## Background

A rental firm hires out robotic arc-welding cells to fabricators, a few months at a time. It needs a two-station rotary workpiece positioner with a glare screen. The robot welds at one station while a person loads the other, then the stations swap. Units are moved often, run by changing crews and worked near lift trucks.

## Goals

- Carry 1,500 kg a station, fixture included, its centre of gravity up to 150 mm off the turning axis. Either station may be empty.
- Take fixtures 2,600 mm long that swing 1,400 mm across.
- Swap stations within 5 s.
- Turn each workpiece at 100 degrees a second or faster, one full turn either way.
- Hold the turning axis 900 to 1,150 mm above the floor.
- Screen the loader's eyes, up to at least 1.7 m. The screen's outer edge takes a 300 N push by hand, 1.5 m up.
- Last ten years at a swap every five minutes, two shifts a day.

## Constraints

- 100 machines a year; a middle-priced product, in which downtime counts as much as purchase cost.
- Turns within a 5.2 m circle. For the lorry: at most 2.55 m wide and 3,000 kg.
- Stands on a concrete floor, indoors, among spatter and grinding dust.
- Existing fixtures have a 60 mm centring spigot and twelve M16 screws on a 190 mm circle at one end, and sixteen M10 on 250 mm at the other. Their length is true to 1 mm. Spigots and pins stand up to 5 mm proud at each end. Fixtures warm by up to 40 K.
- Each turning fixture needs air at 6 bar, 24 V, and a weld return for 500 A at 60% duty.
- The robot's controller holds the servo amplifiers (200 V, three-phase) and the stop circuit.

## Design

## What 1.5 tonnes on one side does

1. **Load cases.** The worst tilt comes with one station full and the other empty. With the station axis 1.0 m from the swap axis (decision 3), it is 1,500 × 9.81 × 1.15 = 16.9 kN m. It changes sides at every swap, 12 × 16 × 250 × 10 = 480,000 times. A workpiece asks 1,500 × 9.81 × 0.15 = 2,210 N m of its own axis.

## Swapping without lifting

2. **Half a turn about a vertical axis, stations back to back.** A horizontal swap axis would carry one station under the other. With 700 mm of swing on each side of the screen, that axis must stand 1,400 mm up, and the limit is 1,150. It would also have to lift one-sided loads. Two fixed stations end to end take 5.2 m before any drive is added.

3. **An H-shaped frame, station axes 1,000 mm from the middle.** The beam with its cover screws reaches 204 mm out, so a 1,400 swing needs at least 904. The headstocks add 148 mm outside the axis, so the lorry allows about 1,125. At 1,000 the clear swing is 1,590 mm and the width 2.30 m. The arms' ends slope at 45 degrees, below and behind the axis, so a fixture can come in from above or from the front.

4. **A closed, welded beam.** It is 390 × 408 mm, its walls and top folded from 10 mm S235 on a 12 mm floor. The headstock's side is twisted most, by half of the load 1.0 m out and the drive's peak torque of 6.85 kN m: 14.2 kN m / (2 × 380 × 397 × 10 mm³) = 4.7 MPa away from the openings. Stiffness decides. An open section of the same plate has about a thousandth of the torsion constant. The side windows near the middle have round ends, and the neck is welded through, because the stress reverses there.

5. **Bolted arms.** Eight M20 and two dowels hold each. The screws' radii add up to 1.26 m, so each must grip 14.2 / 1.26 = 11.3 kN. A struck arm can be changed, and no machine has to mill the whole H.

## Turning the frame, with cables up the middle

6. **A hollow cycloidal reducer whose own bearing carries the frame.** Thrust is (1,690 + 3,000) × 9.81 = 46 kN of the 51 allowed, tilt 16.9 of 44 kN m, or 21.6 when a station's drive peaks. A separate slewing ring would give more margin, but adds a ring, seats and seals.

7. **The motor lies down.** Standing, it is 330 mm long, and only 210 is free under the gears; it would also be trapped below the frame. Lying, it drives through a bevel gearbox and a 21:93 spur pair, and comes out sideways. The spur gears run in a sealed grease tub of their own.

8. **Torque.** The ratio is 1.5 × 93/21 × 42.83 = 284.5, and 30 N m × 284.5 × 0.75 = 6,400 N m. The loaded frame is estimated at 7,880 kg m². Ramps of 1.4 s to 60 degrees a second then ask 5,890 N m. With both loads 150 mm outward it is about 6,600, inside the 12,800 peak.

9. **Overrun.** At full speed the frame holds 4.3 kJ, or 4.8 with both loads outward. A steel tube, 30 × 3 × 80 mm, folds at each end of travel. It should take 5 kJ, and is then renewed.

10. **Cables twist.** The frame turns half round and back, so no slip rings are needed for motor power. Nine lines rise through a 90 mm bore and twist a quarter turn each way over 650 mm.

## Turning the work, and keeping weld current out of bearings

11. **One driven end.** A 22 N m motor through 156:1 gives 22 × 156 × 0.8 = 2,740 N m against 2,210; the reducer is rated at 3,720. A second drive would fight the first through the fixture.

12. **A sliding, self-aligning tail.** Loading a long fixture takes 1 + 5 + 5 = 11 mm of slide. Growth is 2,600 × 12e-6 × 40 = 1.2 mm, so the longest fixture needs 12.2 to come out at its hottest; there are 13, and 4 the other way. One spherical roller bearing follows the fixture's tilt.

13. **One way for the current.** Faceplate, tail bearing and brush holder are insulated. The return goes through the tail spindle, a copper ring and two 250 A brushes to a 95 mm² cable: 500 × √0.6 = 387 A, or 4.1 A/mm². A rotary union brings air and 24 V through the same spindle.

## A screen that is repaired in pieces

14. **Seven panels of 40 × 40 × 3 tube with 2 mm sheet**, each bolted on through slots. A bent panel is changed alone. Slits of up to 2 mm between panels would let glare through, so the middle panel and the narrow ones carry 40 × 2 mm strips that lap their neighbours; a panel behind two strips slides back before it lifts. Low glare would pass under the beam, 677 mm up. The wings therefore reach down to 300 mm above the floor, and between them a skirt of two 2 mm sheets hangs from the beam, on four M8 screws each, cut out round the base housing. The skirt passes over the motor, 262 high, and the lower connector box; the wings turn outside the floor plate. If one rail took the whole push, it would see 300 × 800 / 5,100 = 47 MPa.

## Standing on a hired floor

15. **A 1,700 × 1,200 × 20 mm plate with 24 anchors.** Motor and connector box stay inside its outline, away from lift trucks. One full station pulls with 1,500 × 9.81 × 0.55 = 8.1 kN m about the plate's long edge; the machine's weight holds 15.1. The anchors take the twist: their radii add up to 18.5 m, so even the 45 kN m of a stronger overrun tube asks only 2.4 kN of each M16.

## Making 100 a year

- Base housing, turntable, head brackets: ductile iron, sand-cast and milled. They combine bores, ribs and seats, and the number pays for patterns.
- Beam, arms, neck: S235 plate, laser- or plasma-cut, slotted together where possible, welded. Seats are milled after welding.
- Plinth: flame-cut, faced once it is on the floor plate.
- Gears and pinions: 16MnCr5, hobbed and case-hardened.
- Spindles, faceplates, discs: turned steel.
- Covers, skirt and connector box: laser-cut sheet, folded where needed.
- Cable saddle and guide: acetal plate. Insulating ring, liners and brush insulators: phenolic laminate.
- Bought: motors with brakes and absolute encoders, reducers, bevel gearbox, coupling, bearings, unions, brushes, connectors, conduits, sensors.

## Assembly and service

1. Weld the plinth to the floor plate and face it; bolt on the housing.
2. Fit gearbox, motor, tub and pinion, then reducer with centre gear, cable sleeve and stops.
3. Bolt on the turntable. Fit the connector box.
4. Lower on the welded beam; drive twelve M20 through the opening in its top.
5. Fit the cable guide, then the arms.
6. Build headstocks and tailstocks on the bench; dowel and bolt them to the arms.
7. Pull in the cables, fit conduits, covers, skirt and screen.
8. Anchor on site, set the axes' zeros with a loose pin, test brakes, stops and earth.

In service, motors and panels come off singly, brushes in pairs with their holder. Station grease is changed with the fixture on.

## Check against the brief

The model below has neither the stronger overrun tube nor the lifting points or fork pockets asked for here. No machine may be released without them.

- **1,500 kg, 150 mm off axis:** met by calculation in the drives. The index bearing holds thrust and tilt taken singly; the two together are to be confirmed with its maker. The neck joint is to be tested; its screws stand in a band only 84 mm between centres, the price of reaching them from above. The faceplate joint is estimated to hold 7.6 kN m against a 6.85 peak, also to be tested. Its laminates creep when warm, so the grip that stays has to be found, and the drive's peak limited to it.
- **Fixtures:** length, swing and screws met; 2,596 to 2,613 mm between faces, 1,590 clear swing, both screw patterns. The slide leaves 0.8 mm for the frame's own errors, which its drawings must hold. The pin holes, 10 and 12 mm at the faceplate and four of 6 at the disc, are assumed; the buyer has yet to give the pins' sizes and places. A fixture that is 1,400 wide right to its tail end passes the arm there with about 16 mm when long and warm, about 12 while its spigots are let in, and 16 − 5 = 11 as it leaves hot. With headstock and tailstock 10 mm nearer to the tail's arm, only 1 would be left.
- **Swap:** 4.4 s by calculation. With both loads outward the motor peaks at 6,600 × 1.05 / 0.75 = 9.2 kW, above its rated 5.5, so this is to be tested.
- **Workpiece axis:** travel met, 370 degrees each way. It is geared for 120 degrees a second; at 100, with the load fully off centre, the motor peaks at 2,210 × 1.75 / 0.8 = 4.8 kW, above its rated 4.5, so the speed is to be tested.
- **Axis height:** met, 1,024 mm.
- **Screen height:** met, 1,885 mm. Skirt and wings end 300 mm above the floor; no arc is lower than 1,024 − 700 = 324, so it is hidden from eyes above that edge. Gaps of up to 20 mm stay open round base housing, turntable and neck. The slits between panels are lapped, except between their feet, where they are 6 mm high and 120 deep.
- **300 N push:** the tubes hold. With all of it in the top rail, the wing's inner stile sees 46 MPa of bending and 29 of shear above the arm, together 68 of S235's 235; sway is to be tested.
- **Ten years:** to be tested, cable twist and neck welds first.
- **Circle and width:** met, 4.68 m and 2.30 m.
- **Mass:** 2,560 kg estimated; to be weighed.
- **Weld return:** heating to be tested. **Air and 24 V:** met; the union is rated for 10 bar, and 24 V at 2 A. **Controller:** met; the three motors are 200 V servos, each with its own power and encoder socket.
- **Dust and spatter:** to be tested.
- **Overrun tube:** missed. 4.8 kJ against about 5 leaves little for the motor's own rotor, and nothing for a drive that still pushes; a crush test comes first. A stronger tube must take 4.8 kJ + 39 kN of drive × 0.05 m of folding = 6.8 kJ, and the rotor's share; stop blocks, striker, index bearing and neck joint have to be checked for its higher force, at least 6.8 / 0.05 = 136 kN. At 0.328 m from the swap axis that twists the neck with 45 kN m.
- **Moving:** not shown; lifting points or fork pockets for the whole machine aren't in the model and must be added.
- **Loader's safety:** open. The wings' edges sweep by at 2.5 m/s, and no fence or light curtain is drawn; the buyer must say whether the cell brings one.
- **Cost and downtime:** not costed; parts, labour and repair hours have to be worked out before release.

design.py (build123d, millimetres) builds the pieces and their assembly, and ends with product, the parts list, where each made piece names the folder of its shop programs. Its other words: bodies: what moves as one, the first standing still; joins: how the copies of a body hold; joints: a tree, each at 0 in the pose drawn; stops: copies that meet at the end of a range; couples: gears, screws, belts and cables; cables: drawn only; order: each copy with the way it comes from, and how far; show: about six seconds of the product at work; stands: false if it is held, hung or bolted down; mounted: what a wall, door or bench holds; carries: the load of its use; yearly: how many are made in a year; spec: the ratings, loads, sizes and flows of such a product; drives: what moves each axis; tools: tool points with their payload; unit: two parts of one bought reducer or screw. Part 1 of 5:

FILE: design.py
"""Two-station H-frame welding positioner, 1500 kg a side."""

from collections import namedtuple
from functools import cache
from math import acos, atan2, cos, degrees, hypot, radians, sin, sqrt, tan

from build123d import *


# ---------------------------------------------------------------- axes
LOADING_HEIGHT = 1024.4
STATION_OFFSET = 1000  # index axis to station axis: 1590 across is clear, for a turning diameter of 1400
FIXTURE_LENGTH = 2600
TAIL_FACE_X = 1310  # a fixture 1400 wide to its tail end leaves hot with 11 to spare at the arm
SLOPE = 45  # of the arms' ends
INDEX_RANGE, STATION_RANGE = 180, 370

# ---------------------------------------------------------------- floor plate and plinth (heights above the floor)
PLATE_L, PLATE_W, PLATE_T, PLATE_CLIP = 1700, 1200, 20, 50
ANCHOR_PITCH, ANCHOR_X, ANCHOR_Y, JACK_Y = 225, 800, 560, 550
PLINTH_X, PLINTH_Y, PLINTH_CLIP, PLINTH_T = 400, 405, 68, 50
PLINTH_ROOM_R, PLINTH_GAP = 362, 230  # cable way between the halves

# ---------------------------------------------------------------- base housing (heights above the floor)
FOOT_Z, FOOT_TOP, FOOT_HALF, FOOT_CLIP = PLATE_T + PLINTH_T, 100, 395, 95
FOOT_BOLT, FOOT_DOWEL, BOLT_BOSS_R, BOLT_BOSS_TOP = (272, 372), (210, 350), 22, 103
FOOT_LUG = (56, 8)  # wide, proud
RELIEF_R, RELIEF_Z = 355, 75
DRUM_R, DRUM_WALL = 330, 18
RIM_R, RIM_Z, RIM_TOP, CHANNEL_R, CHANNEL_Z = 400, 297, 372, 365, 317
RIM_FLAT, GATE_PAD = 403, (120, 16)  # the pad stands flush with the flat, behind the connector box
RIB_T, RIB_OFFSET, RIB_REACH, CORNER_RIB_REACH = 16, 88, 386, 485
CREST_ANGLES, CREST_H = (19, 131), 8
SEAT_Z, SEAT_R, DECK_Z = 300, 308, 262  # reducer seat
HUB_R, HUB_TOP, HUB_BORE = 92, 230, 110  # middle boss, level with the top of the gearbox
MOTOR_Z, MOTOR_X, MOTOR_PAD, MOTOR_WALL = 175, 415, 180, 30
MOTOR_ROOM = (146, 44)  # cored behind the motor's wall: width, corner
STOP_R, STOP_ANGLE, STOP_Z, STOP_SIZE = 328, 17, 323, (44, 26, 30)  # the angle is to the buffer's middle
STOP_LAND, SHOULDER_L, SHOULDER_TOP = (40, 5), 50, 352  # the block backs on the milled land of a cast shoulder
BUFFER_D, BUFFER_WALL, BUFFER_L, BUFFER_FLOOR = 30, 3, 80, 6  # it folds at about 100 kN over 50, which is 5 kJ, and is renewed after an overrun
SENSOR_R, SENSOR_ANGLES, SENSOR_GAP = 348, (115, 65), 1  # for 0 and for 180 degrees; neither flag passes the other's sensor
MASTER_PIN, INDEX_MASTER = 8, (0, 345)  # a loose pin through two reamed holes sets an axis to its zero
CAST_FILLET, SMALL_FILLET = 6, 3

# ---------------------------------------------------------------- index drive
INDEX_MODULE, INDEX_PINION_TEETH, CENTRE_TEETH, INDEX_BACKLASH = 3, 21, 93, 0.1
BEVEL_RATIO, INDEX_REDUCER_RATIO, INDEX_TORQUE = 1.5, 42.83, 6400
GEARBOX_X = INDEX_MODULE * (INDEX_PINION_TEETH + CENTRE_TEETH) / 2
GEARBOX, GEARBOX_FOOT, GEARBOX_BOLT, GEARBOX_SHAFT = 110, (170, 12), (40, 70), 25
GEARBOX_Z, RAIL_W, GEARBOX_JOURNAL = MOTOR_Z - GEARBOX / 2, 30, 32
DIAMOND_PIN = (7.93, 1.5, 9)  # its head: across the lands, their width, height; it holds the gears' centre distance, and frees the distance between the pins
DIAMOND_SHANK = 8.02  # 8 p6: pressed in, so that the pin can't turn
GEAR_BEARING = (120, 150, 16)  # 6824
GEAR_JOURNAL, GEAR_SEAT, GEAR_FLOAT = GEAR_BEARING[0] + 0.02, GEAR_BEARING[1], 0.8  # the inner ring is pressed on, the outer floats
GEAR_HUB_Z, GEAR_Z, GEAR_W, GEAR_BORE, GEAR_RECESS = HUB_TOP - GEAR_BEARING[2], 240, 30, 104, 4
GEAR_SEAT_Z = GEAR_HUB_Z - GEAR_FLOAT
PINION_Z, PINION_W = GEAR_Z - 1, GEAR_W + 2
SUN_D, SUN_BOLT_R, SUN_TOP = 180, 78, 340
REDUCER_PILOT, REDUCER_FLANGE, REDUCER_BODY, REDUCER_CARRIER = 550, 610, 480, 420  # RV-900C size
REDUCER_Z, REDUCER_FLANGE_TOP, REDUCER_BODY_TOP, CARRIER_TOP = 284, 335, 420, 470
CASE_BOLT_R, CARRIER_BOLT_R, REDUCER_BOLTS = 292, 180, 24
SLEEVE_D, SLEEVE_BORE, SLEEVE_SEAT, SLEEVE_COLLAR, SLEEVE_L = 100, 90, 104, 109, 277
SLEEVE_SEAL, SLEEVE_SEAL_Z = (100, 130, 12), 199
SLEEVE_RING, SLEEVE_BOLT_R, SLEEVE_NIP = (98, 146, 4), 64, 0.2  # the collar stands proud, so that the ring springs down on it
COUPLING_D, COUPLING_HUB, COUPLING_GAP, COUPLING_HOLE = 65, 35, 58, 80  # size 28: hub's length, shaft end to shaft end; its way through the housing
JAW_L, JAW_ROOT, JAW_ANGLE, JAW_PLAY = 17, 18, 25, 0.5
TUB_R, TUB_WALL, TUB_FLOOR_T, TUB_SCREW_R, TUB_SCREW = 220, 6, 5, 84, 30  # the tub holds 4.5 litres of grease round the spur gears; the drum is dry
PIPE_Z, PIPE_ANGLES, PIPE_D, PIPE_L = 252, (30, 150), 13, 125  # grease goes in beside the mesh, and out beyond the centre gear
EDGE_SEAL, EDGE_GAP = (2.5, 8, 6), 4.5  # cheek, grip and bulb; the bulb is squeezed by a quarter

# ---------------------------------------------------------------- turntable (heights above the floor)
GUARD_R, GUARD_Z = 360, 360
TABLE_STEPS = ((266, 443), (252, 452), (242, 495), (215, 513))  # radius, top
TABLE_TOP, TABLE_BORE, TABLE_PILOT = TABLE_STEPS[-1][1], 170, 5
TABLE_RELIEF_R, TABLE_RELIEF = 150, 3  # inside the seat
LUG_REACH, LUG_W, LUG_H = 345, 50, 8
STRIKER, STRIKER_LEAN, STRIKER_WEB, FLAG_H = (40, 90, 37), 11, 10, 5  # its faces stand square to a buffer half way through the stroke
SENSOR_TIP = GUARD_Z - FLAG_H - SENSOR_GAP
DRAFT = 1.5

# ---------------------------------------------------------------- servo motors: flange 174, pilot 114.3, shaft 35 x 79
MOTOR_SQUARE, MOTOR_FLANGE, MOTOR_SHIELD, MOTOR_PILOT, MOTOR_BOLT_R = 174, 15, 50, 114.3, 100
MOTOR_SHAFT, MOTOR_SHAFT_L, MOTOR_KEY, MOTOR_KEY_Z = 35, 79, (10, 8, 56), 12
INDEX_MOTOR_L, STATION_MOTOR_L = 280, 214
POWER_SOCKET, ENCODER_SOCKET, PLUG_L = (28, 70), (20, 112), 55  # thread, distance from the rear
SHAFT_SEAL = (55, 72, 8)
SHAFT_KEY = (8, 7, 25)  # DIN 6885

# ---------------------------------------------------------------- connector box
BOX_X, BOX_HALF, BOX_LEAN, BOX_FRONT, BOX_ROOF = -670, 400, 14, 158, 242
PANEL_T, HOOD_T, PANEL_FOOT, HOOD_LIP, HOOD_GAP_END = 4, 2, 64, 22, 210
SOCKET_U = 72
SIGNAL_SOCKETS, POWER_SOCKETS = (200, 118, 36), (-50, -118, -186, -254)  # sizes 10B and 16B
SIGNAL_SIZE, POWER_SIZE, SOCKET_W, SOCKET_HOLES = 83, 103, 43, 32
WELD_SOCKETS, BATTERY_Y = ((-345, 104), (-345, 48)), 300
BOARD_AT, BOARD_SIZE, BOARD_HOLES, STANDOFF_H = (-470, 320), (80, 56), (35, 23), 10
BACK_X, BACK_FOOT, BACK_NOTCH, BACK_SCREWS = -405, 24, (220, 24), (160, 370)  # the saddle closes the notch, a seal the gap under the roof
SADDLE_SIZE, SADDLE_BOLT, LANE_Z = (20, 250, 30), 116, 30
SADDLE_X = BACK_X - HOOD_T - SADDLE_SIZE[0] / 2
EARTH_STUDS = (-560, 365), (-480, 190)  # bond to the frame, the supply's earth; bare under the lugs

# ---------------------------------------------------------------- neck and beam (the beam's middle is at BEAM_Z)
WALL, BEND_R = 10, 12
NECK_WALL = 15  # the beam's walls bear on the neck's corners
NECK_BEND_R = 24  # the least for this plate
NECK_FLANGE, NECK_FLANGE_T, NECK, NECK_BORE, NECK_DOWEL_R = 392, 25, 384, 100, 160
NECK_BOLT_X, NECK_BOLT_Y, TOP_HOLE, TOP_HOLE_CLIP = (106, 146), 42, (332, 116), 8  # the screws stand under an opening that the screen's foot hides
GUIDE_D, GUIDE_T, GUIDE_PITCH, GUIDE_BOLT, GUIDE_RISE = 150, 20, 23, (58, 24), 200
BEAM_Z, BEAM_L, BEAM_W, BEAM_H = 885, 2600, 390, 400
BEAM_FLOOR_T, BEAM_FLOOR_W, BEAM_SIDE_FOOT, BEAM_FLOOR_HOLE = 12, 396, -196, 344
NECK_H = BEAM_Z + BEAM_SIDE_FOOT - BEAM_FLOOR_T - TABLE_TOP - NECK_FLANGE_T
BULKHEADS = (-1100, -800, -500, -200, 200, 500, 800, 1100)
TAB_PLAY, TAB_SUNK, SIDE_TAB_TOP, TOP_TAB = 0.3, 2, -36, (60, 160)
FLANGE_T, FLANGE_W, FLANGE_TOP, FLANGE_FOOT = 30, 402, 206, -210
ARM_BOLT, ARM_DOWEL, CABLE_WINDOW = (135, 125), (135, 62), 150
HAND_HOLES, HAND_COVER, HAND_CLIP, HAND_SCREW, HAND_HOLE = (-1203, -648, 648, 1203), (146, 234), (43, 57), 100, (100, 160)
MID_COVER, MID_SCREW, RATING_PLATE = (350, 222), (161, 96), (206, 134)
MID_HOLE = (240, 160)  # round-ended, for the beam's twist reverses here at every swap
COVER_T, RATING_PLATE_T = 3, 1

# ---------------------------------------------------------------- cross arms (head end toward -y, outer side toward -x)
ARM_W = 160
ARM_X = BEAM_L / 2 + FLANGE_T + ARM_W / 2
ARM_BULKHEADS, ARM_SIDE_TAB, ARM_TOP_TAB = (-595, -300, 300, 595), (-100, 115), 90
ARM_SEAT = (FLANGE_W + 4, 2)  # milled in the inner side after welding, which is thicker by as much
PAD_T, HEAD_PAD_N, TAIL_PAD_N = 20, -212, -162  # the pads' faces, from the station axis
NOSE_TOP = -140
ARM_HAND_HOLE_Y, CONDUIT_Y, CONDUIT_Z = -450, 440, 100
END_COVER, END_CLIP, END_COVER_T, END_SCREW_Y, END_SCREW_Z = (480, 380), (42, 125), 4, 180, (105, 170)
END_HOLE, DOUBLER, DOUBLER_T = (320, 300), (380, 350), 20
ENTRY_N, ENTRY_SIZE, ENTRY_SCREW, ENTRY_PITCH = -305, (100, 52, 17), 41, 36
ENTRY_SLOT = (66, 40)  # passes a power plug, 36 across

# ---------------------------------------------------------------- screen
TUBE, TUBE_WALL, TUBE_R, INFILL_T = 40, 3, 4, 2
PANEL_H, CENTRE_PANEL, MID_PANEL, NARROW_PANEL, WING_W, WING_H, PANEL_GAP = 794, 998, 798, 198, 840, 1585, 2
STRIP_W, STRIP_T, STRIP_SLOT, STRIP_SLOT_Y = 120, 6, (32, 9), 40
CENTRE_SLOTS, MID_SLOTS, NARROW_SLOTS, WING_SLOTS = range(-400, 401, 100), range(-300, 301, 100), (-45, 45), (-170, -85, 0, 85, 170)
CENTRE_SCREWS, MID_SCREWS, TOP_COVER_SCREW = (-400, -300, 300, 400), (-300, 0, 300), 100
MID_X = (CENTRE_PANEL + MID_PANEL) / 2 + PANEL_GAP
NARROW_X = MID_X + (MID_PANEL + NARROW_PANEL) / 2 + PANEL_GAP
WING_X = ARM_X + ARM_W / 2 + END_COVER_T + STRIP_T + WING_W / 2
LAP_W, LAPPING = 40, ("Centre", "Narrow")  # these panels carry the strips that lap their neighbours
SKIRT_Z, SKIRT_X, SKIRT_RISE, SKIRT_GAP, SKIRT_LAP = 300, 420, 18, 6, 30  # it passes over the index motor, and round and over the housing's rim
SKIRT_STRIP, SKIRT_STRIP_AT, SKIRT_BOLT_X = (1080, 50), (750, -40), (350, 650, 950, 1250)
SKIRT_TOP = BEAM_Z + BEAM_SIDE_FOOT - BEAM_FLOOR_T - STRIP_T

# ---------------------------------------------------------------- headstock (x along the axis from the reducer's seat, y up the slope, z off the pad)
FACEPLATE_D, FACEPLATE_FACE, FACEPLATE_BOSS_D, FACEPLATE_BOSS = 295, 136, 230, 148
HEAD_X = TAIL_FACE_X - FIXTURE_LENGTH - FACEPLATE_BOSS
BRACKET_R, BRACKET_FLAT, BRACKET_TOE, BRACKET_SIDES = 147, 128, 200, (-44, 8)
BRACKET_FOOT_X, BRACKET_FOOT_L, BRACKET_FOOT_T, BRACKET_FOOT_CLIP = (-50, 93), 510, 24, 16
BRACKET_BOLT_X, BRACKET_BOLT_Y, BRACKET_RIBS, BRACKET_RIB_T = (-9, 69), 222, (37, 80), 16
FOOT_NOTCH, RIB_TOE, WEB_HOLES = (66, 5), (24, 24, 5), ((98, -94), (149, -88))
SADDLE_Y, SADDLE_N, CRADLE_GAP = 128, -100, 6
MOTOR_SEAT, MOTOR_POCKET, POCKET_R = -30, 178, 21
CARRIER_D, CARRIER_L, CARRIER_BORE, STATION_BOLT_R = 220, 86, 64, 93  # RV-380N size
CASE_D, CASE_START, CASE_FLANGE, CASE_PILOT, CASE_END = 258, 10, (52, 76), 244, 90
FACEPLATE_BOLT_R, FACEPLATE_ROOM, FIXTURE_BOLT_R, FLANGE_BORE = 135, 110, 95, 60
FIXTURE_DOWELS = (10, 12)  # unequal, so that a fixture fits one way round
INSULATION, INSULATOR_END, BUSH_D, BUSH_CUP = 3, 92, 12, (22, 16)  # ring and bushes keep the weld current out of the reducer
INLET_X, INLET_ANGLE, OUTLET_X, OUTLET_ANGLE, OUTLET_D = 101, 315, -7, 10, 9  # grease goes in at the faceplate's rim, and through the reducer to the bracket's
STATION_MODULE, STATION_PINION_TEETH, CRANK_TEETH, CYCLOID_RATIO, STATION_BACKLASH = 1.5, 21, 63, 52, 0.06  # the pinion's teeth divide by the three cranks
CRANK_R = STATION_MODULE * (STATION_PINION_TEETH + CRANK_TEETH) / 2
CRANK_D, MESH, PINION_HUB, PINION_NECK = 40, (91, 107), (-24, 58), 27
KEYWAY_RELIEF = (44, 6)  # across, wide: the slotting tool runs out in it

# ---------------------------------------------------------------- tailstock (x along the axis from the disc's face, y up the slope, z off the pad)
DISC_D, DISC_T, DISC_HOLE_R, DISC_SCREW_R, DISC_RECESS = 280, 21, 125, 47, 4
TAIL_FOOT_X, TAIL_FOOT_L, TAIL_FOOT_T, TAIL_FOOT_CLIP, TAIL_RELIEF = (26, 174), 410, 42, (5, 28), (10, 140)
TAIL_BOLT_X, TAIL_BOLT_Y, TAIL_DOWEL_X = (52, 100, 148), 185, 124
TAIL_FOOT_TOP = TAIL_PAD_N + TAIL_FOOT_T
TAIL_BEARING, BEARING_X = (75, 130, 38), 54  # one spherical roller bearing, which aligns itself to the fixture
BEARING_END = BEARING_X + TAIL_BEARING[2]
TAIL_FLOAT = (-4, 13)
LINER_D, LINER_PLAY, LINER_LIP = 136, 0.1, (117, 8)  # two liners insulate the bearing; their lips end its slide and its tilt
LINER_X = BEARING_X + TAIL_FLOAT[0] - LINER_LIP[1], BEARING_END + TAIL_FLOAT[1] + LINER_LIP[1]
BLOCK_X, BLOCK_W, BLOCK_TOP, BLOCK_CLIP, BLOCK_LIP = (36, LINER_X[1]), 150, 84, 22, 124
BLOCK_BOLT_X, BLOCK_BOLT_Y, RETAINER_T, RETAINER_BOLT = (56, 92), 50, 6, 55
SPINDLE_FLANGE, SPINDLE_FLANGE_END, SPINDLE_SHOULDER, SPINDLE_END, SOCKET_ROOM = 116, 49, 88, 164, (80, 42)
RING_D, RING_SEAT, RING_X = 100, 71, (119, 165)
UNION_FLANGE, UNION_BOLT_R, UNION_D, UNION_L, STAY_R, STAY_ANGLE, STAY_L = (96, 5), 43, 52, 78, 72, 55, 85
BRUSH, BRUSH_Y, BRUSH_X, BRUSH_SPRING = 25, 16, 146, (22, 1.4, 22, 45)  # outside, wire, fitted, free: 22 N
HOLD_BACK, HOLD_BACK_AT, HOLD_BACK_DROP = 3.2, (8, 36), 2  # a loose pin holds each brush down while the holder is slid under the ring
HOLDER, INSULATOR, HOLDER_BOLT, INSULATOR_BOLT = (34, 96, 47), (34, 140, 20), 38, 60
SHROUD_X, SHROUD_T, SHROUD_PLAY, SHROUD_END_T, SHROUD_END_N = (36, 277), 2, 0.2, 4, -78
SHROUD_SCREW_X, SHROUD_SCREW_N, SHROUD_VENT = 103, -80, (5, 170)
CAP_D, CAP_L, CAP_BORE, CAP_WALL, CAP_BOLT_R, CAP_SLOT = 150, 53, 116, 14, 68, (12, 23)
CONDUIT_D, CONDUIT_BORE, CONDUIT_REACH, CONDUIT_BENDS = 66, 56, 1845, (170, 320)
FITTING, FITTING_T, FITTING_COLLAR, FITTING_L, FITTING_BOLT = 92, 6, 78, 32, 36

# ---------------------------------------------------------------- cables
POWER_D, ENCODER_D, WELD_D, SERVICE_D, EARTH_D, SENSOR_D, LEAD_D, BATTERY_LEAD_D, SHUNT_D = 14, 8, 17, 16, 7, 5, 3, 1.6, 7
LANES = {  # place in the saddle, diameter
    "front weld": (-95, WELD_D), "rear weld": (-74, WELD_D), "front service": (-54, SERVICE_D), "rear service": (-34, SERVICE_D),
    "front power": (-15, POWER_D), "rear power": (3, POWER_D), "front encoder": (18, ENCODER_D), "rear encoder": (30, ENCODER_D),
    "earth": (42, EARTH_D), "index power": (62, POWER_D), "index encoder": (78, ENCODER_D), "sensor 1": (89, SENSOR_D), "sensor 2": (98, SENSOR_D)}
RISERS = {  # place in the guide, in pitches
    "front weld": (1, -1), "rear weld": (-1, 1), "front service": (0, -1), "rear service": (0, 1), "front power": (-1, -1),
    "rear power": (1, 1), "front encoder": (-1, 0), "rear encoder": (1, 0), "earth": (0, 0)}

PITCH = {3: 0.5, 4: 0.7, 5: 0.8, 6: 1, 8: 1.25, 10: 1.5, 12: 1.75, 16: 2, 20: 2.5}
CLEAR = {3: 3.4, 4: 4.5, 5: 5.5, 6: 6.6, 8: 9, 10: 11, 12: 13.5, 16: 17.5, 20: 22}
LIMITER_HOLE, LIMITER_HEAD = 8.5, (11, 1)  # for the headed steel sleeves round M6 screws in plastics
SUNK_HEAD = 17.92  # ISO 10642 M8
FIT, WIDE_FIT = 0.02, 0.07  # taken off a shaft or spigot that slides into an H7 bore; at the index reducer
HERE, HALF_TURN, FLIP = Location(), Rot(0, 0, 180), Rot(180, 0, 0)
LOW, HIGH = (Align.CENTER, Align.CENTER, Align.MIN), (Align.CENTER, Align.CENTER, Align.MAX)


# ================================================================ patterns, holes and sections
def polar(r, angle):
    return (r * cos(radians(angle)), r * sin(radians(angle)))


def circle_of(r, count, start=0):
    return [polar(r, start + 360 * k / count) for k in range(count)]


def corners(x, y, about=(0, 0)):
    return [(about[0] + a * x, about[1] + b * y) for a, b in ((1, 1), (-1, 1), (-1, -1), (1, -1))]


def clipped(width, height, along, up=None):
    """A rectangle with its corners clipped."""
    x, y, up = width / 2, height / 2, up or along
    return [(x, y - up), (x - along, y), (along - x, y), (-x, y - up), (-x, up - y), (along - x, -y), (x - along, -y), (x, up - y)]


def octagon(flats):
    return clipped(flats, flats, flats * (1 - tan(radians(22.5))) / 2)


def up(z):
    return Pos(0, 0, z)


def level(z):
    return Plane.XY.offset(z)


def under(z):
    return Plane((0, 0, z), x_dir=(1, 0, 0), z_dir=(0, 0, -1))


def facing_x(x, way=1, z=0):
    return Plane((x, 0, z), x_dir=(0, 1, 0), z_dir=(way, 0, 0))


def radial(r, angle, z):
    """The plane that touches a cylinder about z."""
    return Plane(Rot(0, 0, angle) * facing_x(r, z=z).location)


Holes = namedtuple("Holes", "kind face spots d depth through head pitch")


def plain(face, spots, d, depth, head=None):
    """Through holes; head is a counterbore (diameter, depth) or a countersink (diameter, None)."""
    return Holes("plain", face, list(spots), d, depth, True, head, None)


def drilled(face, spots, d, depth):
    return Holes("plain", face, list(spots), d, depth, False, None, None)


def tapped(face, spots, d, depth, through=False, pitch=None):
    return Holes("tap", face, list(spots), d, depth, through, None, pitch or PITCH[d])


def reamed(face, spots, d, depth, through=False):
    return Holes("ream", face, list(spots), d, depth, through, None, None)


def pilot_of(holes):
    """Diameter and full depth of the drill that opens a hole."""
    if holes.kind == "tap":
        return round(holes.d - holes.pitch + 0.01, 1), holes.depth + 2.5 * holes.pitch
    return (holes.d - 0.2, holes.depth + 1.5) if holes.kind == "ream" else (holes.d, holes.depth)


def drill(*patterns):
    """Takes patterns of holes out of the part being built."""
    for holes in patterns:
        r, (pilot, deep) = holes.d / 2, pilot_of(holes)
        form = [(0, 0), (r, 0), (r, -holes.depth)]
        if holes.head:
            wide, sunk = holes.head
            form[1:2] = [(wide / 2, 0), (wide / 2, -sunk), (r, -sunk)] if sunk else [(wide / 2, 0), (r, r - wide / 2)]
        if holes.through:
            form.append((0, -holes.depth))
        else:
            form[-1:] = [form[-1], (pilot / 2, -holes.depth), (pilot / 2, -deep)] if holes.kind == "tap" else [(r, -deep)]
            form.append((0, -deep - 0.3 * pilot))
        cutter = turned(form)
        with Locations(*seats(holes, sunk=False)):
            add(cutter, mode=Mode.SUBTRACT)


def seats(holes, lift=0, sunk=True):
    """Where the heads of the screws bear."""
    deep = holes.head[1] or 0 if holes.head and sunk else 0
    return [holes.face.location * Pos(x, y, lift - deep) for x, y in holes.spots]


def thread(male, d, pitch, start, end):
    return {"male": male, "d": d, "pitch": pitch, "from": list(start), "to": list(end)}


def threads(*patterns):
    return [thread(False, h.d, h.pitch, at.position, (at * Pos(0, 0, -h.depth)).position) for h in patterns for at in seats(h)]


def eased(profile, size=0.5):
    """A turned profile (radius, z), listed anticlockwise, with its outside corners chamfered; a third figure gives a corner its own chamfer."""
    result = []
    for before, here, after in zip(profile[-1:] + profile, profile, profile[1:] + profile[:1]):
        point, leg = Vector(here[:2]), here[2] if len(here) > 2 else size
        come, go = (point - Vector(before[:2])).normalized(), (Vector(after[:2]) - point).normalized()
        ends = [point - come * leg, point + go * leg] if leg and here[0] and come.cross(go).Z > 0.9 else [point]
        result += [(round(end.X, 3), round(end.Y, 3)) for end in ends]
    return result


def section(points, rounds=(), radius=0):
    """A polygon, with the corners named in rounds filleted."""
    with BuildSketch() as sketch:
        Polygon(*points, align=None)
        if rounds:
            fillet([v for v in sketch.vertices() if any(hypot(v.X - x, v.Y - y) < 0.01 for x, y in rounds)], radius)
    face = sketch.sketch.face()
    return face if face.normal_at().Z > 0 else -face


def turned(profile, rounds=(), radius=0):
    with BuildPart() as part:
        revolve(Plane.XZ * section(profile, rounds, radius), Axis.Z)
    return part.part


def inside_corners(part):
    """The sharp hollow edges of a casting."""
    sides = {}
    for face in part.faces():
        for edge in face.edges():
            sides.setdefault(edge, []).append(face.normal_at(edge @ 0.5))
    return [edge for edge, (a, *_, b) in filter(lambda item: len(item[1]) > 1, sides.items()) if a.dot(b) < 0.98 and part.is_inside(edge @ 0.5 + (a - b).normalized() * 0.3)]


def hoop(bore, outside, start, end, ease=0):
    return eased([(bore / 2, start), (outside / 2, start), (outside / 2, end), (bore / 2, end)], ease)


def folded(line, t, r):
    """The section of a sheet whose outer side follows line, which turns left at each bend."""
    points = [Vector(p) for p in line]
    ways = [(b - a).normalized() for a, b in zip(points, points[1:])]
    lefts = [Vector(-w.Y, w.X) for w in ways]
    inner = [p + (a + b) * (t / (1 + a.dot(b))) for p, a, b in zip(points, lefts[:1] + lefts, lefts + lefts[-1:])]
    with BuildSketch() as sketch:
        Polygon(*points, *inner[::-1], align=None)
        for side, radius in ((points, r + t), (inner, r)):
            fillet([v for v in sketch.vertices() if any((Vector(v) - p).length < 0.01 for p in side[1:-1])], radius)
    return sketch.sketch.face()


def gear(module, teeth, backlash):
    """Involute teeth, 20 degrees, the first on +x."""
    pitch = module * teeth / 2
    base, tip, root = pitch * cos(radians(20)), pitch + module, pitch - 1.25 * module
    unrolled = lambda r: degrees(sqrt(r * r / base**2 - 1) - acos(base / r))
    half = lambda r: 90 / teeth - degrees(backlash / 2 / pitch) + unrolled(pitch) - unrolled(max(r, base))
    low = max(base, root + 0.3 * module)
    radii, foot = [low + (tip - low) * k / 4 for k in range(5)], half(low) + degrees(0.2 * module / root)
    edges = []
    for k in range(teeth):
        at = lambda r, angle: Vector(polar(r, 360 * k / teeth + angle))
        edges += [
            Edge.make_spline([at(root, -foot), *(at(r, -half(r)) for r in radii)]),
            Edge.make_three_point_arc(at(tip, -half(tip)), at(tip, 0), at(tip, half(tip))),
            Edge.make_spline([*(at(r, half(r)) for r in radii[::-1]), at(root, foot)]),
            Edge.make_three_point_arc(at(root, foot), at(root, 180 / teeth), at(root, 360 / teeth - foot))]
    return Face(Wire(edges))


def cut_teeth(module, teeth, backlash, start, end):
    """Takes the gaps between the teeth out of the blank being built."""
    gaps = Face(Wire.make_circle(module * (teeth / 2 + 2))).cut(gear(module, teeth, backlash))
    extrude(Pos(0, 0, start) * gaps.face(), end - start, dir=(0, 0, 1), mode=Mode.SUBTRACT)


def keyway_reach(bore, key):
    """From the axis to the floor of a hub's keyway, DIN 6885."""
    return bore / 2 + 3.3


def cut_hub_keyway(bore, key, start, end):
    with Locations((0, 0, start)):
        Box(keyway_reach(bore, key), key[0], end - start, align=(Align.MIN, Align.CENTER, Align.MIN), mode=Mode.SUBTRACT)


def key_seat(shaft, key, start):
    """The floor of a shaft's keyway, on +x."""
    return Plane((shaft / 2 + 3 - key[1], 0, start + key[2] / 2), x_dir=(0, 0, 1), z_dir=(1, 0, 0))


@cache
def parallel_key(key):
    """DIN 6885 A: width, height, length."""
    with BuildPart() as part:
        with BuildSketch():
            SlotOverall(key[2], key[0])
        extrude(amount=key[1])
    return part.part


def cut_shaft_keyway(shaft, key, start):
    """P9: the key is tight in it."""
    with Locations(key_seat(shaft, key, start)):
        add(parallel_key((key[0] - FIT, *key[1:])), mode=Mode.SUBTRACT)


# ================================================================ base
ANCHORS = [(ANCHOR_PITCH * k, y) for k in range(-3, 4) for y in (-ANCHOR_Y, ANCHOR_Y)] + [(x, ANCHOR_PITCH * k) for k in range(-2, 3) for x in (-ANCHOR_X, ANCHOR_X)]
PANEL_FOOT_SPOTS = [(BOX_X + PANEL_FOOT - 12, y) for y in (-385, -152, 77, 385)]
BACK_SPOTS = [(BACK_X - BACK_FOOT + 9, way * y) for way in (-1, 1) for y in BACK_SCREWS]
PLATE_HOLES = {
    "anchors": plain(level(PLATE_T), ANCHORS, 18, PLATE_T),
    "jacks": tapped(level(PLATE_T), corners(ANCHOR_X, JACK_Y), 20, PLATE_T, True),
    "panel": tapped(level(PLATE_T), PANEL_FOOT_SPOTS, 6, 11),
    "back": tapped(level(PLATE_T), BACK_SPOTS, 6, 13),
    "saddle": tapped(level(PLATE_T), [(SADDLE_X, -SADDLE_BOLT), (SADDLE_X, SADDLE_BOLT)], 6, 12),
    "board": tapped(level(PLATE_T), corners(*BOARD_HOLES, BOARD_AT), 3, 8),
    "earth": tapped(level(PLATE_T), EARTH_STUDS, 8, 12)}


@cache
def make_floor_plate():
    with BuildPart() as part:
        extrude(section(clipped(PLATE_L, PLATE_W, PLATE_CLIP)), PLATE_T)
        drill(*PLATE_HOLES.values())
    return part.part


FOOT_BOLTS = corners(*FOOT_BOLT) + corners(*FOOT_BOLT[::-1])
PLINTH_HOLES = {
    "foot": tapped(level(PLINTH_T), [p for p in FOOT_BOLTS if p[1] > 0], 20, 34),
    "dowel": reamed(level(PLINTH_T), [FOOT_DOWEL], 16, 20)}
PLINTH_CLAMPS = plain(level(PLINTH_T), PLINTH_HOLES["foot"].spots, 8.5, PLINTH_T)


@cache
def make_plinth_half():
    with BuildPart() as part:
        with BuildSketch():
            Polygon(*clipped(2 * PLINTH_X, 2 * PLINTH_Y, PLINTH_CLIP), align=None)
            Circle(PLINTH_ROOM_R, mode=Mode.SUBTRACT)
            split(bisect_by=Plane((0, PLINTH_GAP / 2, 0), z_dir=(0, 1, 0)))
        extrude(amount=PLINTH_T)
        drill(PLINTH_CLAMPS, *PLINTH_HOLES.values())
    return part.part


MOTOR_BOLTS = circle_of(MOTOR_BOLT_R, 4, 45)
MOTOR_FACE = facing_x(MOTOR_X, z=MOTOR_Z)
STOP_AT = [Rot(0, 0, angle) * Pos(STOP_R, 0, STOP_Z) * Rot(0, 0, turn) * Pos(0, (BUFFER_L + STOP_SIZE[1]) / 2) for angle, turn in ((STOP_ANGLE, 0), (180 - STOP_ANGLE, 180))]
STOP_BOLTS = [(-12, 0), (12, 0)]
SENSOR_SPOTS = [polar(SENSOR_R, angle) for angle in SENSOR_ANGLES]
FIXTURE_SPOTS = [(side * (RIB_REACH - 20), z) for side in (-1, 1) for z in (FOOT_TOP + 22, RIM_Z - 22)]  # through the ribs, to hold it on its side for the motor's seat
GEARBOX_DOWELS = [(0, -GEARBOX_BOLT[1]), (0, GEARBOX_BOLT[1])]
HOUSING_BORE = [(MOTOR_PILOT, 5), (COUPLING_HOLE, MOTOR_WALL)]  # diameter, depth
HOUSING_HOLES = {
    "foot": plain(level(BOLT_BOSS_TOP), FOOT_BOLTS, CLEAR[20], BOLT_BOSS_TOP - FOOT_Z),
    "foot dowels": reamed(level(FOOT_TOP), corners(*FOOT_DOWEL)[::2], 16, FOOT_TOP - FOOT_Z, True),
    "jacks": tapped(level(FOOT_TOP), corners(*FOOT_DOWEL)[1::2], 16, FOOT_TOP - FOOT_Z, True),
    "case": tapped(level(SEAT_Z), circle_of(CASE_BOLT_R, REDUCER_BOLTS, 7.5), 12, 24),
    "gearbox": tapped(level(GEARBOX_Z), corners(*GEARBOX_BOLT, (GEARBOX_X, 0)), 10, 21),
    "gearbox dowels": reamed(level(GEARBOX_Z), [(GEARBOX_X, y) for _, y in GEARBOX_DOWELS], 8, 12),
    "stops": tapped(level(STOP_Z), [tuple((at * Pos(*spot)).position)[:2] for at in STOP_AT for spot in STOP_BOLTS], 8, 17),
    "motor": tapped(MOTOR_FACE, MOTOR_BOLTS, 12, 24),
    "sensors": tapped(level(CHANNEL_Z), SENSOR_SPOTS, 12, CHANNEL_Z - RIM_Z, True, pitch=1),
    "sensor leads": plain(level(FOOT_TOP), SENSOR_SPOTS, 12, FOOT_TOP - FOOT_Z),
    **{f"fixture {way}": plain(facing_x(way * (RIB_OFFSET + RIB_T / 2), way), [(y, way * z) for y, z in FIXTURE_SPOTS], 8.5, RIB_T) for way in (-1, 1)},
    "tub": tapped(level(HUB_TOP), circle_of(TUB_SCREW_R, 6, 30), 5, 10),
    "mastering": reamed(level(CHANNEL_Z), [INDEX_MASTER], MASTER_PIN, 12),
    **{f"pipe {angle}": plain(radial(DRUM_R, angle, PIPE_Z), [(0, 0)], PIPE_D + 1, DRUM_WALL + 2) for angle in PIPE_ANGLES},
    **{f"flat {angle}": tapped(radial(RIM_FLAT, angle, RIM_Z + 14), [(y, 0) for y in (-30, 0, 30)], 8, 12) for angle in (90, 180, 270)}}


def motor_bore(bores):
    """The stepped bores behind a motor's flange, with their lead-ins."""
    profile, start = [(0, 0)], 0
    for d, depth in bores:
        profile += [(d / 2 + 0.5, -start), (d / 2, -start - 0.5), (d / 2, -depth)]
        start = depth
    return turned(profile + [(0, -start)])


@cache
def housing_body(stock=0):
    """The base housing before it is drilled, with so much stock under its foot."""
    inner, bearing, seal = DRUM_R - DRUM_WALL, GEAR_SEAT / 2, SLEEVE_SEAL[1] / 2
    fillets, blank_r = [(CHANNEL_R, CHANNEL_Z), (inner, DECK_Z), (inner, FOOT_TOP), (HUB_R, FOOT_TOP)], RIM_R + 2 * CAST_FILLET
    profile = [
        (HUB_BORE / 2, RELIEF_Z), (DRUM_R + 10, RELIEF_Z), (DRUM_R + 10, FOOT_TOP), (DRUM_R, FOOT_TOP), (DRUM_R, RIM_Z), (blank_r, RIM_Z), (blank_r, RIM_TOP),
        (CHANNEL_R, RIM_TOP), fillets[0], (SEAT_R, CHANNEL_Z), (SEAT_R, SEAT_Z), (REDUCER_PILOT / 2 + 1, SEAT_Z), (REDUCER_PILOT / 2, SEAT_Z - 1),
        (REDUCER_PILOT / 2, DECK_Z), *fillets[1:], (HUB_R, HUB_TOP), (bearing + 0.5, HUB_TOP), (bearing, HUB_TOP - 0.5), (bearing, GEAR_SEAT_Z),
        (seal + 4, GEAR_SEAT_Z), (seal + 4, GEAR_SEAT_Z - 1), (seal + 0.5, GEAR_SEAT_Z - 1), (seal, GEAR_SEAT_Z - 1.5), (seal, SLEEVE_SEAL_Z), (HUB_BORE / 2, SLEEVE_SEAL_Z)]
    with BuildPart() as part:
        # foot, with a lug at each bolt, its relieved underside and a lever slot front and rear
        extrude(under(FOOT_TOP) * section(clipped(2 * FOOT_HALF, 2 * FOOT_HALF, FOOT_CLIP)), FOOT_TOP - FOOT_Z + stock, taper=DRAFT)
        with BuildSketch(under(FOOT_TOP)):
            with Locations(*[Rot(0, 0, angle) * Pos(x, FOOT_HALF + FOOT_LUG[1]) for angle in range(0, 360, 90) for x in (-FOOT_BOLT[0], FOOT_BOLT[0])]):
                RectangleRounded(FOOT_LUG[0], 3 * FOOT_LUG[1], 4, align=(Align.CENTER, Align.MAX))
        extrude(amount=FOOT_TOP - FOOT_Z + stock, taper=DRAFT)
        add(turned([(0, FOOT_Z - 5), (RELIEF_R + 5, FOOT_Z - 5), (RELIEF_R - 5, RELIEF_Z), (0, RELIEF_Z)]), mode=Mode.SUBTRACT)
        with BuildSketch(under(FOOT_Z + 12)):
            with Locations((0, -FOOT_HALF), (0, FOOT_HALF)):
                RectangleRounded(200, 24, 4)
        extrude(amount=12 + stock, taper=-3, mode=Mode.SUBTRACT)
        with Locations((0, 0, FOOT_Z)):
            Cylinder(HUB_R, FOOT_TOP - FOOT_Z, align=LOW, mode=Mode.SUBTRACT)
        add(turned(profile, fillets, CAST_FILLET))
        # ribs between foot and rim: two on each free side, one to each corner
        for angle in (90, 180, 270):
            with Locations(*[Rot(0, 0, angle) * Pos(inner - 4, y, FOOT_TOP - 1) for y in (-RIB_OFFSET, RIB_OFFSET)]):
                Box(RIB_REACH - inner + 4, RIB_T, RIM_Z - FOOT_TOP + 2, align=(Align.MIN, Align.CENTER, Align.MIN))
        corner_rib = section([(inner + 4, FOOT_TOP - 1), (CORNER_RIB_REACH, FOOT_TOP - 1), (RIM_R - 3, RIM_Z + 1), (inner + 4, RIM_Z + 1)])
        for angle in range(45, 360, 90):
            extrude(Rot(0, 0, angle) * (Plane.XZ * corner_rib), RIB_T / 2, both=True)
        fillet([edge for edge in inside_corners(part.solid()) if FOOT_TOP - 1 < (edge @ 0.5).Z < RIM_Z + 1 and hypot(*tuple(edge @ 0.5)[:2]) > DRUM_R - 1], CAST_FILLET)
        with Locations(*[(x, y, FOOT_TOP) for x, y in FOOT_BOLTS]):
            Cylinder(BOLT_BOSS_R, BOLT_BOSS_TOP - FOOT_TOP, align=LOW)
        # rim, with its flats and crest
        add(turned([(RIM_R, RIM_Z - 2 * CAST_FILLET), (blank_r + 10, RIM_Z - 2 * CAST_FILLET), (blank_r + 10, RIM_TOP), (RIM_R - 3, RIM_TOP), (RIM_R, RIM_TOP - 3)]), mode=Mode.SUBTRACT)
        with Locations(*[Rot(0, 0, angle) * Pos(RIM_FLAT - 10, 0, RIM_Z) for angle in (90, 180, 270)]):
            Box(20, 120, 28, align=LOW)
        with BuildSketch(under(FOOT_TOP)):
            with Locations((-FOOT_HALF, 0)):
                Rectangle(2 * (RIM_FLAT - FOOT_HALF) + 20, GATE_PAD[0])
        extrude(amount=GATE_PAD[1], taper=5)
        split(bisect_by=Plane.YZ.offset(-RIM_FLAT))
        crest = section([(CHANNEL_R, RIM_TOP), (RIM_R - 3, RIM_TOP), (RIM_R - 6, RIM_TOP + CREST_H), (CHANNEL_R, RIM_TOP + CREST_H)])
        revolve(Rot(0, 0, CREST_ANGLES[0]) * (Plane.XZ * crest), Axis.Z, CREST_ANGLES[1] - CREST_ANGLES[0])
        # motor boss, gearbox rails, and the stops' pads and shoulders
        with BuildSketch(MOTOR_FACE):
            RectangleRounded(MOTOR_PAD, MOTOR_PAD, 12)
        extrude(amount=inner - 4 - MOTOR_X)
        with BuildSketch(MOTOR_FACE.offset(-MOTOR_WALL)):
            RectangleRounded(MOTOR_ROOM[0], MOTOR_ROOM[0], MOTOR_ROOM[1])
        extrude(amount=-100, mode=Mode.SUBTRACT)
        with Locations(MOTOR_FACE):
            add(motor_bore(HOUSING_BORE), mode=Mode.SUBTRACT)
        with Locations(*[(GEARBOX_X, y, FOOT_TOP - 1) for _, y in GEARBOX_DOWELS]):
            Box(GEARBOX, RAIL_W, GEARBOX_Z - FOOT_TOP + 1, align=LOW)
        with Locations(*STOP_AT):
            Box(STOP_LAND[0], STOP_SIZE[1], STOP_Z - CHANNEL_Z + 1, align=HIGH)
        with BuildSketch(level(CHANNEL_Z)):
            with Locations(*[up(-STOP_Z) * at * Pos(0, STOP_SIZE[1] / 2 + STOP_LAND[1]) for at in STOP_AT]):
                Rectangle(STOP_LAND[0], 2 * STOP_LAND[1])
                Rectangle(2 * STOP_LAND[0], SHOULDER_L, align=(Align.CENTER, Align.MIN))
            Circle(SEAT_R + 3, mode=Mode.SUBTRACT)
            Circle(CHANNEL_R + 5, mode=Mode.INTERSECT)
        extrude(amount=SHOULDER_TOP - CHANNEL_Z)
    return part.part


@cache
def make_base_housing():
    with BuildPart() as part:
        add(housing_body())
        drill(*HOUSING_HOLES.values())
    return part.part


STOP_HOLES = {
    "bolts": plain(level(STOP_SIZE[2]), STOP_BOLTS, CLEAR[8], STOP_SIZE[2], head=(14, 9)),
    "buffer": tapped(Plane.XZ.offset(STOP_SIZE[1] / 2), [(0, STOP_SIZE[2] / 2)], 8, 17)}


@cache
def make_stop_block():
    with BuildPart() as part:
        Box(*STOP_SIZE, align=LOW)
        drill(*STOP_HOLES.values())
    return part.part


BUFFER_PROFILE = eased([
    (CLEAR[8] / 2, 0, 0), (BUFFER_D / 2, 0), (BUFFER_D / 2, BUFFER_L, 1), (BUFFER_D / 2 - BUFFER_WALL, BUFFER_L), (BUFFER_D / 2 - BUFFER_WALL, BUFFER_FLOOR), (CLEAR[8] / 2, BUFFER_FLOOR, 0)])


@cache
def make_buffer():
    with BuildPart() as part:
        add(turned(BUFFER_PROFILE))
    return part.part


# ================================================================ index drive
CENTRE_GEAR_TOP = GEAR_Z + GEAR_W - GEAR_HUB_Z
CENTRE_GEAR_PROFILE = eased([
    (GEAR_BORE / 2, 0), (GEAR_JOURNAL / 2, 0), (GEAR_JOURNAL / 2, GEAR_BEARING[2]), (64, GEAR_BEARING[2]), (64, GEAR_Z - GEAR_HUB_Z),
    (INDEX_MODULE * (CENTRE_TEETH / 2 + 1), GEAR_Z - GEAR_HUB_Z), (INDEX_MODULE * (CENTRE_TEETH / 2 + 1), CENTRE_GEAR_TOP),
    (SUN_D / 2, CENTRE_GEAR_TOP), (SUN_D / 2, CENTRE_GEAR_TOP - GEAR_RECESS), (GEAR_BORE / 2, CENTRE_GEAR_TOP - GEAR_RECESS)])
SUN_BOLTS = circle_of(SUN_BOLT_R, 6)
CENTRE_GEAR_HOLES = {"sun": plain(under(GEAR_Z - GEAR_HUB_Z), SUN_BOLTS, CLEAR[8], GEAR_W - GEAR_RECESS, head=(15, 9))}


@cache
def make_centre_gear():
    with BuildPart() as part:
        add(turned(CENTRE_GEAR_PROFILE))
        cut_teeth(INDEX_MODULE, CENTRE_TEETH, INDEX_BACKLASH, GEAR_Z - GEAR_HUB_Z, CENTRE_GEAR_TOP)
        drill(*CENTRE_GEAR_HOLES.values())
    return part.part


INDEX_PINION_PROFILE = hoop(GEARBOX_SHAFT, INDEX_MODULE * (INDEX_PINION_TEETH + 2), 0, PINION_W, 0.5)


@cache
def make_index_pinion():
    with BuildPart() as part:
        add(turned(INDEX_PINION_PROFILE))
        cut_teeth(INDEX_MODULE, INDEX_PINION_TEETH, INDEX_BACKLASH, 0, PINION_W)
        cut_hub_keyway(GEARBOX_SHAFT, SHAFT_KEY, 0, PINION_W)
    return part.part


END_WASHER_D, END_WASHER_T = 38, 4


@cache
def make_end_washer():
    with BuildPart() as part:
        with BuildSketch():
            Circle(END_WASHER_D / 2)
            Circle(CLEAR[8] / 2, mode=Mode.SUBTRACT)
        extrude(amount=END_WASHER_T)
    return part.part


TUB_Z = HUB_TOP + TUB_FLOOR_T
TUB_H = REDUCER_Z - EDGE_GAP - TUB_Z
TUB_SCREWS = plain(level(TUB_FLOOR_T), HOUSING_HOLES["tub"].spots + corners(TUB_SCREW, TUB_SCREW, (GEARBOX_X, 0)), CLEAR[5], TUB_FLOOR_T)
TUB_HOLES = {f"pipe {angle}": tapped(radial(TUB_R, angle, PIPE_Z - TUB_Z), [(0, 0)], 10, TUB_WALL + 0.1, True, pitch=1) for angle in PIPE_ANGLES}


@cache
def make_tub_floor():
    """It lies on the middle boss and on the gearbox; their liquid gasket is no piece"""
    with BuildPart() as part:
        with BuildSketch():
            Circle(TUB_R + 4)
            Circle(GEAR_SEAT / 2 + 1, mode=Mode.SUBTRACT)
            with Locations((GEARBOX_X, 0)):
                Circle(GEARBOX_JOURNAL / 2 + 6, mode=Mode.SUBTRACT)
        extrude(amount=TUB_FLOOR_T)
        drill(TUB_SCREWS)
    return part.part


@cache
def make_tub_wall():
    with BuildPart() as part:
        add(turned(hoop(2 * (TUB_R - TUB_WALL), 2 * TUB_R, 0, TUB_H)))
        drill(*TUB_HOLES.values())
    return part.part


SLEEVE_PROFILE = eased([
    (SLEEVE_BORE / 2, -SLEEVE_L, 1.5), (SLEEVE_D / 2, -SLEEVE_L, 1.5), (SLEEVE_D / 2, -40), ((SLEEVE_SEAT - WIDE_FIT) / 2, -40), ((SLEEVE_SEAT - WIDE_FIT) / 2, -8),
    (SLEEVE_COLLAR / 2, -8), (SLEEVE_COLLAR / 2, SLEEVE_NIP), (SLEEVE_BORE / 2, SLEEVE_NIP, 1.5)])


@cache
def make_cable_sleeve():
    with BuildPart() as part:
        add(turned(SLEEVE_PROFILE))
    return part.part


SLEEVE_BOLTS = circle_of(SLEEVE_BOLT_R, 4, 45)


@cache
def make_sleeve_ring():
    """Clamps the sleeve's collar in the reducer's carrier."""
    with BuildPart() as part:
        with BuildSketch():
            Circle(SLEEVE_RING[1] / 2)
            Circle(SLEEVE_RING[0] / 2, mode=Mode.SUBTRACT)
            with Locations(*SLEEVE_BOLTS):
                Circle(CLEAR[6] / 2, mode=Mode.SUBTRACT)
        extrude(amount=SLEEVE_RING[2])
    return part.part


NECK_BOLTS = [(way * x, k * NECK_BOLT_Y) for way in (-1, 1) for x in NECK_BOLT_X for k in (-1, 0, 1)]
NECK_DOWELS = circle_of(NECK_DOWEL_R, 2, 90)
CARRIER_BOLTS = circle_of(CARRIER_BOLT_R, REDUCER_BOLTS, 7.5)
FLAG_AT = [Rot(0, 0, angle) * Pos(SENSOR_R - 3, 0) for angle in (SENSOR_ANGLES[0], SENSOR_ANGLES[1] - INDEX_RANGE)]
TURNTABLE_HOLES = {
    "carrier": plain(level(TABLE_TOP), CARRIER_BOLTS, CLEAR[12], TABLE_TOP - CARRIER_TOP, head=(20, 14)),
    "neck": tapped(level(TABLE_TOP), NECK_BOLTS, 20, TABLE_TOP - CARRIER_TOP, True),
    "mastering": reamed(level(RIM_TOP), [INDEX_MASTER], MASTER_PIN, RIM_TOP - GUARD_Z, True),
    "dowels": reamed(level(TABLE_TOP), NECK_DOWELS, 16, 20)}

@cache
def turntable_body():
    """The turntable before it is drilled; it parts at the guard flange's underside."""
    lean, profile, fillets, foot = tan(radians(DRAFT)), [(GUARD_R, GUARD_Z), (GUARD_R - 0.4, RIM_TOP)], [], RIM_TOP
    for r, top in TABLE_STEPS:
        fillets.append((r + lean * (top - foot) / 2, foot))
        edge = r - lean * (top - foot) / 2
        profile += [fillets[-1], (edge, top - 2), (edge - 2, top)] if top < TABLE_TOP else [fillets[-1], (edge, top)]
        foot = top
    pilot, skirt = REDUCER_CARRIER / 2, REDUCER_BODY / 2 + 10
    fillets += [(pilot + 14, CARRIER_TOP - TABLE_PILOT), (skirt - 2, REDUCER_BODY_TOP + 8)]
    profile += [
        (TABLE_BORE / 2 + 1.5, TABLE_TOP), (TABLE_BORE / 2, CARRIER_TOP + TABLE_RELIEF), (TABLE_RELIEF_R - 3, CARRIER_TOP + TABLE_RELIEF), (TABLE_RELIEF_R, CARRIER_TOP),
        (pilot, CARRIER_TOP), (pilot, CARRIER_TOP - TABLE_PILOT + 1), (pilot + 1, CARRIER_TOP - TABLE_PILOT),
        fillets[-2], (pilot + 15, REDUCER_BODY_TOP + 14), fillets[-1], (skirt, GUARD_Z)]
    with BuildPart() as part:
        add(turned(profile, fillets, SMALL_FILLET))
        with BuildSketch(level(RIM_TOP)):
            with Locations(((100 + LUG_W) / 2 - LUG_REACH, 0)):
                SlotOverall(100 + LUG_W, LUG_W)
            Circle(skirt + 4, mode=Mode.SUBTRACT)
        extrude(amount=LUG_H, taper=3)
        # the striker, and the web that ties it to the skirt
        striker = [(x - STOP_R, y - x * tan(radians(STRIKER_LEAN)) * (1 if y > 0 else -1)) for x, y in corners(STRIKER[0] / 2, STRIKER[1] / 2)]
        extrude(under(GUARD_Z) * section(striker, striker, 4), STRIKER[2], taper=DRAFT)
        with BuildSketch(under(GUARD_Z)):
            with Locations((-(STOP_R + skirt + 8) / 2, 0)):
                RectangleRounded(STOP_R - skirt - 8, STRIKER[1] - 24, 6)
        extrude(amount=STRIKER_WEB, taper=5)
        with BuildSketch(under(GUARD_Z)):
            with Locations(*FLAG_AT):
                RectangleRounded(22, 30, 5)
        extrude(amount=FLAG_H, taper=5)
        fillet([edge for edge in inside_corners(part.solid()) if edge.center().Z < REDUCER_BODY_TOP], SMALL_FILLET)
    return part.part


@cache
def make_turntable():
    with BuildPart() as part:
        add(turntable_body())
        drill(*TURNTABLE_HOLES.values())
    return part.part


# ================================================================ connector box
# The panel's outer face: x along the row of sockets (the machine's -y), y up the slope.
PANEL_FACE = Plane((BOX_X, 0, PLATE_T), x_dir=(0, -1, 0), z_dir=(-cos(radians(BOX_LEAN)), 0, sin(radians(BOX_LEAN))))
PANEL_AT = PANEL_FACE.location
SIGNAL_SPOTS, POWER_SPOTS = [(-y, SOCKET_U) for y in SIGNAL_SOCKETS], [(-y, SOCKET_U) for y in POWER_SOCKETS]
WELD_SPOTS, BATTERY_SPOT = [(-y, u) for y, u in WELD_SOCKETS], (-BATTERY_Y, SOCKET_U)
WELD_SCREWS, BATTERY_SCREWS = [(-23, 0), (23, 0)], corners(44, 40)
HOOD_SPOTS = [(x, BOX_FRONT - 14) for x in (-370, -159, -5, 152, 300)]
SOCKET_SCREWS = [p for spots, size in ((SIGNAL_SPOTS, SIGNAL_SIZE), (POWER_SPOTS, POWER_SIZE)) for spot in spots for p in corners(SOCKET_HOLES / 2, size / 2, spot)]
SOCKET_SCREWS += [(x + a, y + b) for spots, screws in ((WELD_SPOTS, WELD_SCREWS), ([BATTERY_SPOT], BATTERY_SCREWS)) for x, y in spots for a, b in screws]
PANEL_FOOT_FACE = PANEL_AT.inverse() * Pos(0, 0, PLATE_T + PANEL_T)
PANEL_HOLES = {"sockets": tapped(level(0), SOCKET_SCREWS, 4, PANEL_T, True)}


@cache
def make_connector_panel():
    with BuildPart() as part:
        foot = polar(PANEL_FOOT, BOX_LEAN - 90)
        extrude(Plane.YZ * folded([(BOX_FRONT, 0), (0, 0), foot], PANEL_T, PANEL_T), BOX_HALF - HOOD_T - 0.5, both=True)
        with BuildSketch():
            for spots, size in ((SIGNAL_SPOTS, SIGNAL_SIZE), (POWER_SPOTS, POWER_SIZE)):
                with Locations(*spots):
                    RectangleRounded(35, size - 17, 2)
            with Locations(*WELD_SPOTS):
                Circle(16)
            with Locations(BATTERY_SPOT):
                RectangleRounded(76, 76, 2)
        extrude(amount=-PANEL_T, mode=Mode.SUBTRACT)
        drill(*PANEL_HOLES.values(), plain(level(0), HOOD_SPOTS, CLEAR[5], PANEL_T), plain(Plane(PANEL_FOOT_FACE), PANEL_FOOT_SPOTS, CLEAR[6], PANEL_T))
    return part.part


CLINCH_NUT = (6.4, 0.9, 8.7, 2)  # M5: shank and body, across and high
HOOD_HOLES = {"nuts": plain(under(-PANEL_T - HOOD_T), [(x, -y) for x, y in HOOD_SPOTS], CLINCH_NUT[0], HOOD_T)}


@cache
def make_box_hood():
    """Roof, two end walls and a lip behind the panel, in the panel's coordinates."""
    bend, front = 2 * HOOD_T, PANEL_T + 2 * HOOD_T
    floor = lambda run, lift: (run * sin(radians(BOX_LEAN)) + lift * cos(radians(BOX_LEAN)), lift * sin(radians(BOX_LEAN)) - run * cos(radians(BOX_LEAN)))
    rear = BOX_FRONT * sin(radians(BOX_LEAN)) + BOX_ROOF * cos(radians(BOX_LEAN))
    wall = [
        (BOX_FRONT - bend, -BOX_ROOF), (BOX_FRONT - bend, -front - 2), (BOX_FRONT - bend - 3, -front - 2), (BOX_FRONT - bend - 3, 0),
        ((PANEL_T + 0.5) / cos(radians(BOX_LEAN)), 0), floor(HOOD_GAP_END, PANEL_T + 0.5), floor(HOOD_GAP_END, 0), floor(rear - 1, 0)]
    with BuildPart() as part:
        roof = folded([(BOX_HALF, BOX_FRONT - bend - 1), (BOX_HALF, BOX_FRONT), (-BOX_HALF, BOX_FRONT), (-BOX_HALF, BOX_FRONT - bend - 1)], HOOD_T, HOOD_T)
        extrude(level(-front - 2) * roof, BOX_ROOF - front - 2, dir=(0, 0, -1))
        with Locations((0, BOX_FRONT - bend, 0)):
            Box(3 * BOX_HALF, 10, 3 * BOX_ROOF, align=(Align.CENTER, Align.MAX, Align.CENTER), mode=Mode.SUBTRACT)
        for x in (-BOX_HALF, BOX_HALF - HOOD_T):
            extrude(Plane.YZ.offset(x) * section(wall), HOOD_T, dir=(1, 0, 0))
        lip = folded([(BOX_FRONT, -front - 4), (BOX_FRONT, -PANEL_T), (BOX_FRONT - HOOD_LIP, -PANEL_T)], HOOD_T, HOOD_T)
        extrude(Plane.YZ * lip, BOX_HALF - bend - 2, both=True)
        drill(*HOOD_HOLES.values())
    return part.part


BACK_HALF, BACK_REACH = BOX_HALF - HOOD_T - 0.5, BOX_X + PANEL_FOOT + 2
ROOF_EDGE = (PANEL_AT * Pos(0, BOX_FRONT - HOOD_T)).position
BACK_H = round(ROOF_EDGE.Z - (BACK_X - HOOD_T / 2 - ROOF_EDGE.X) * tan(radians(BOX_LEAN)) - PLATE_T - EDGE_GAP, 1)
BACK_HOLES = plain(level(HOOD_T), BACK_SPOTS, CLEAR[6], HOOD_T)
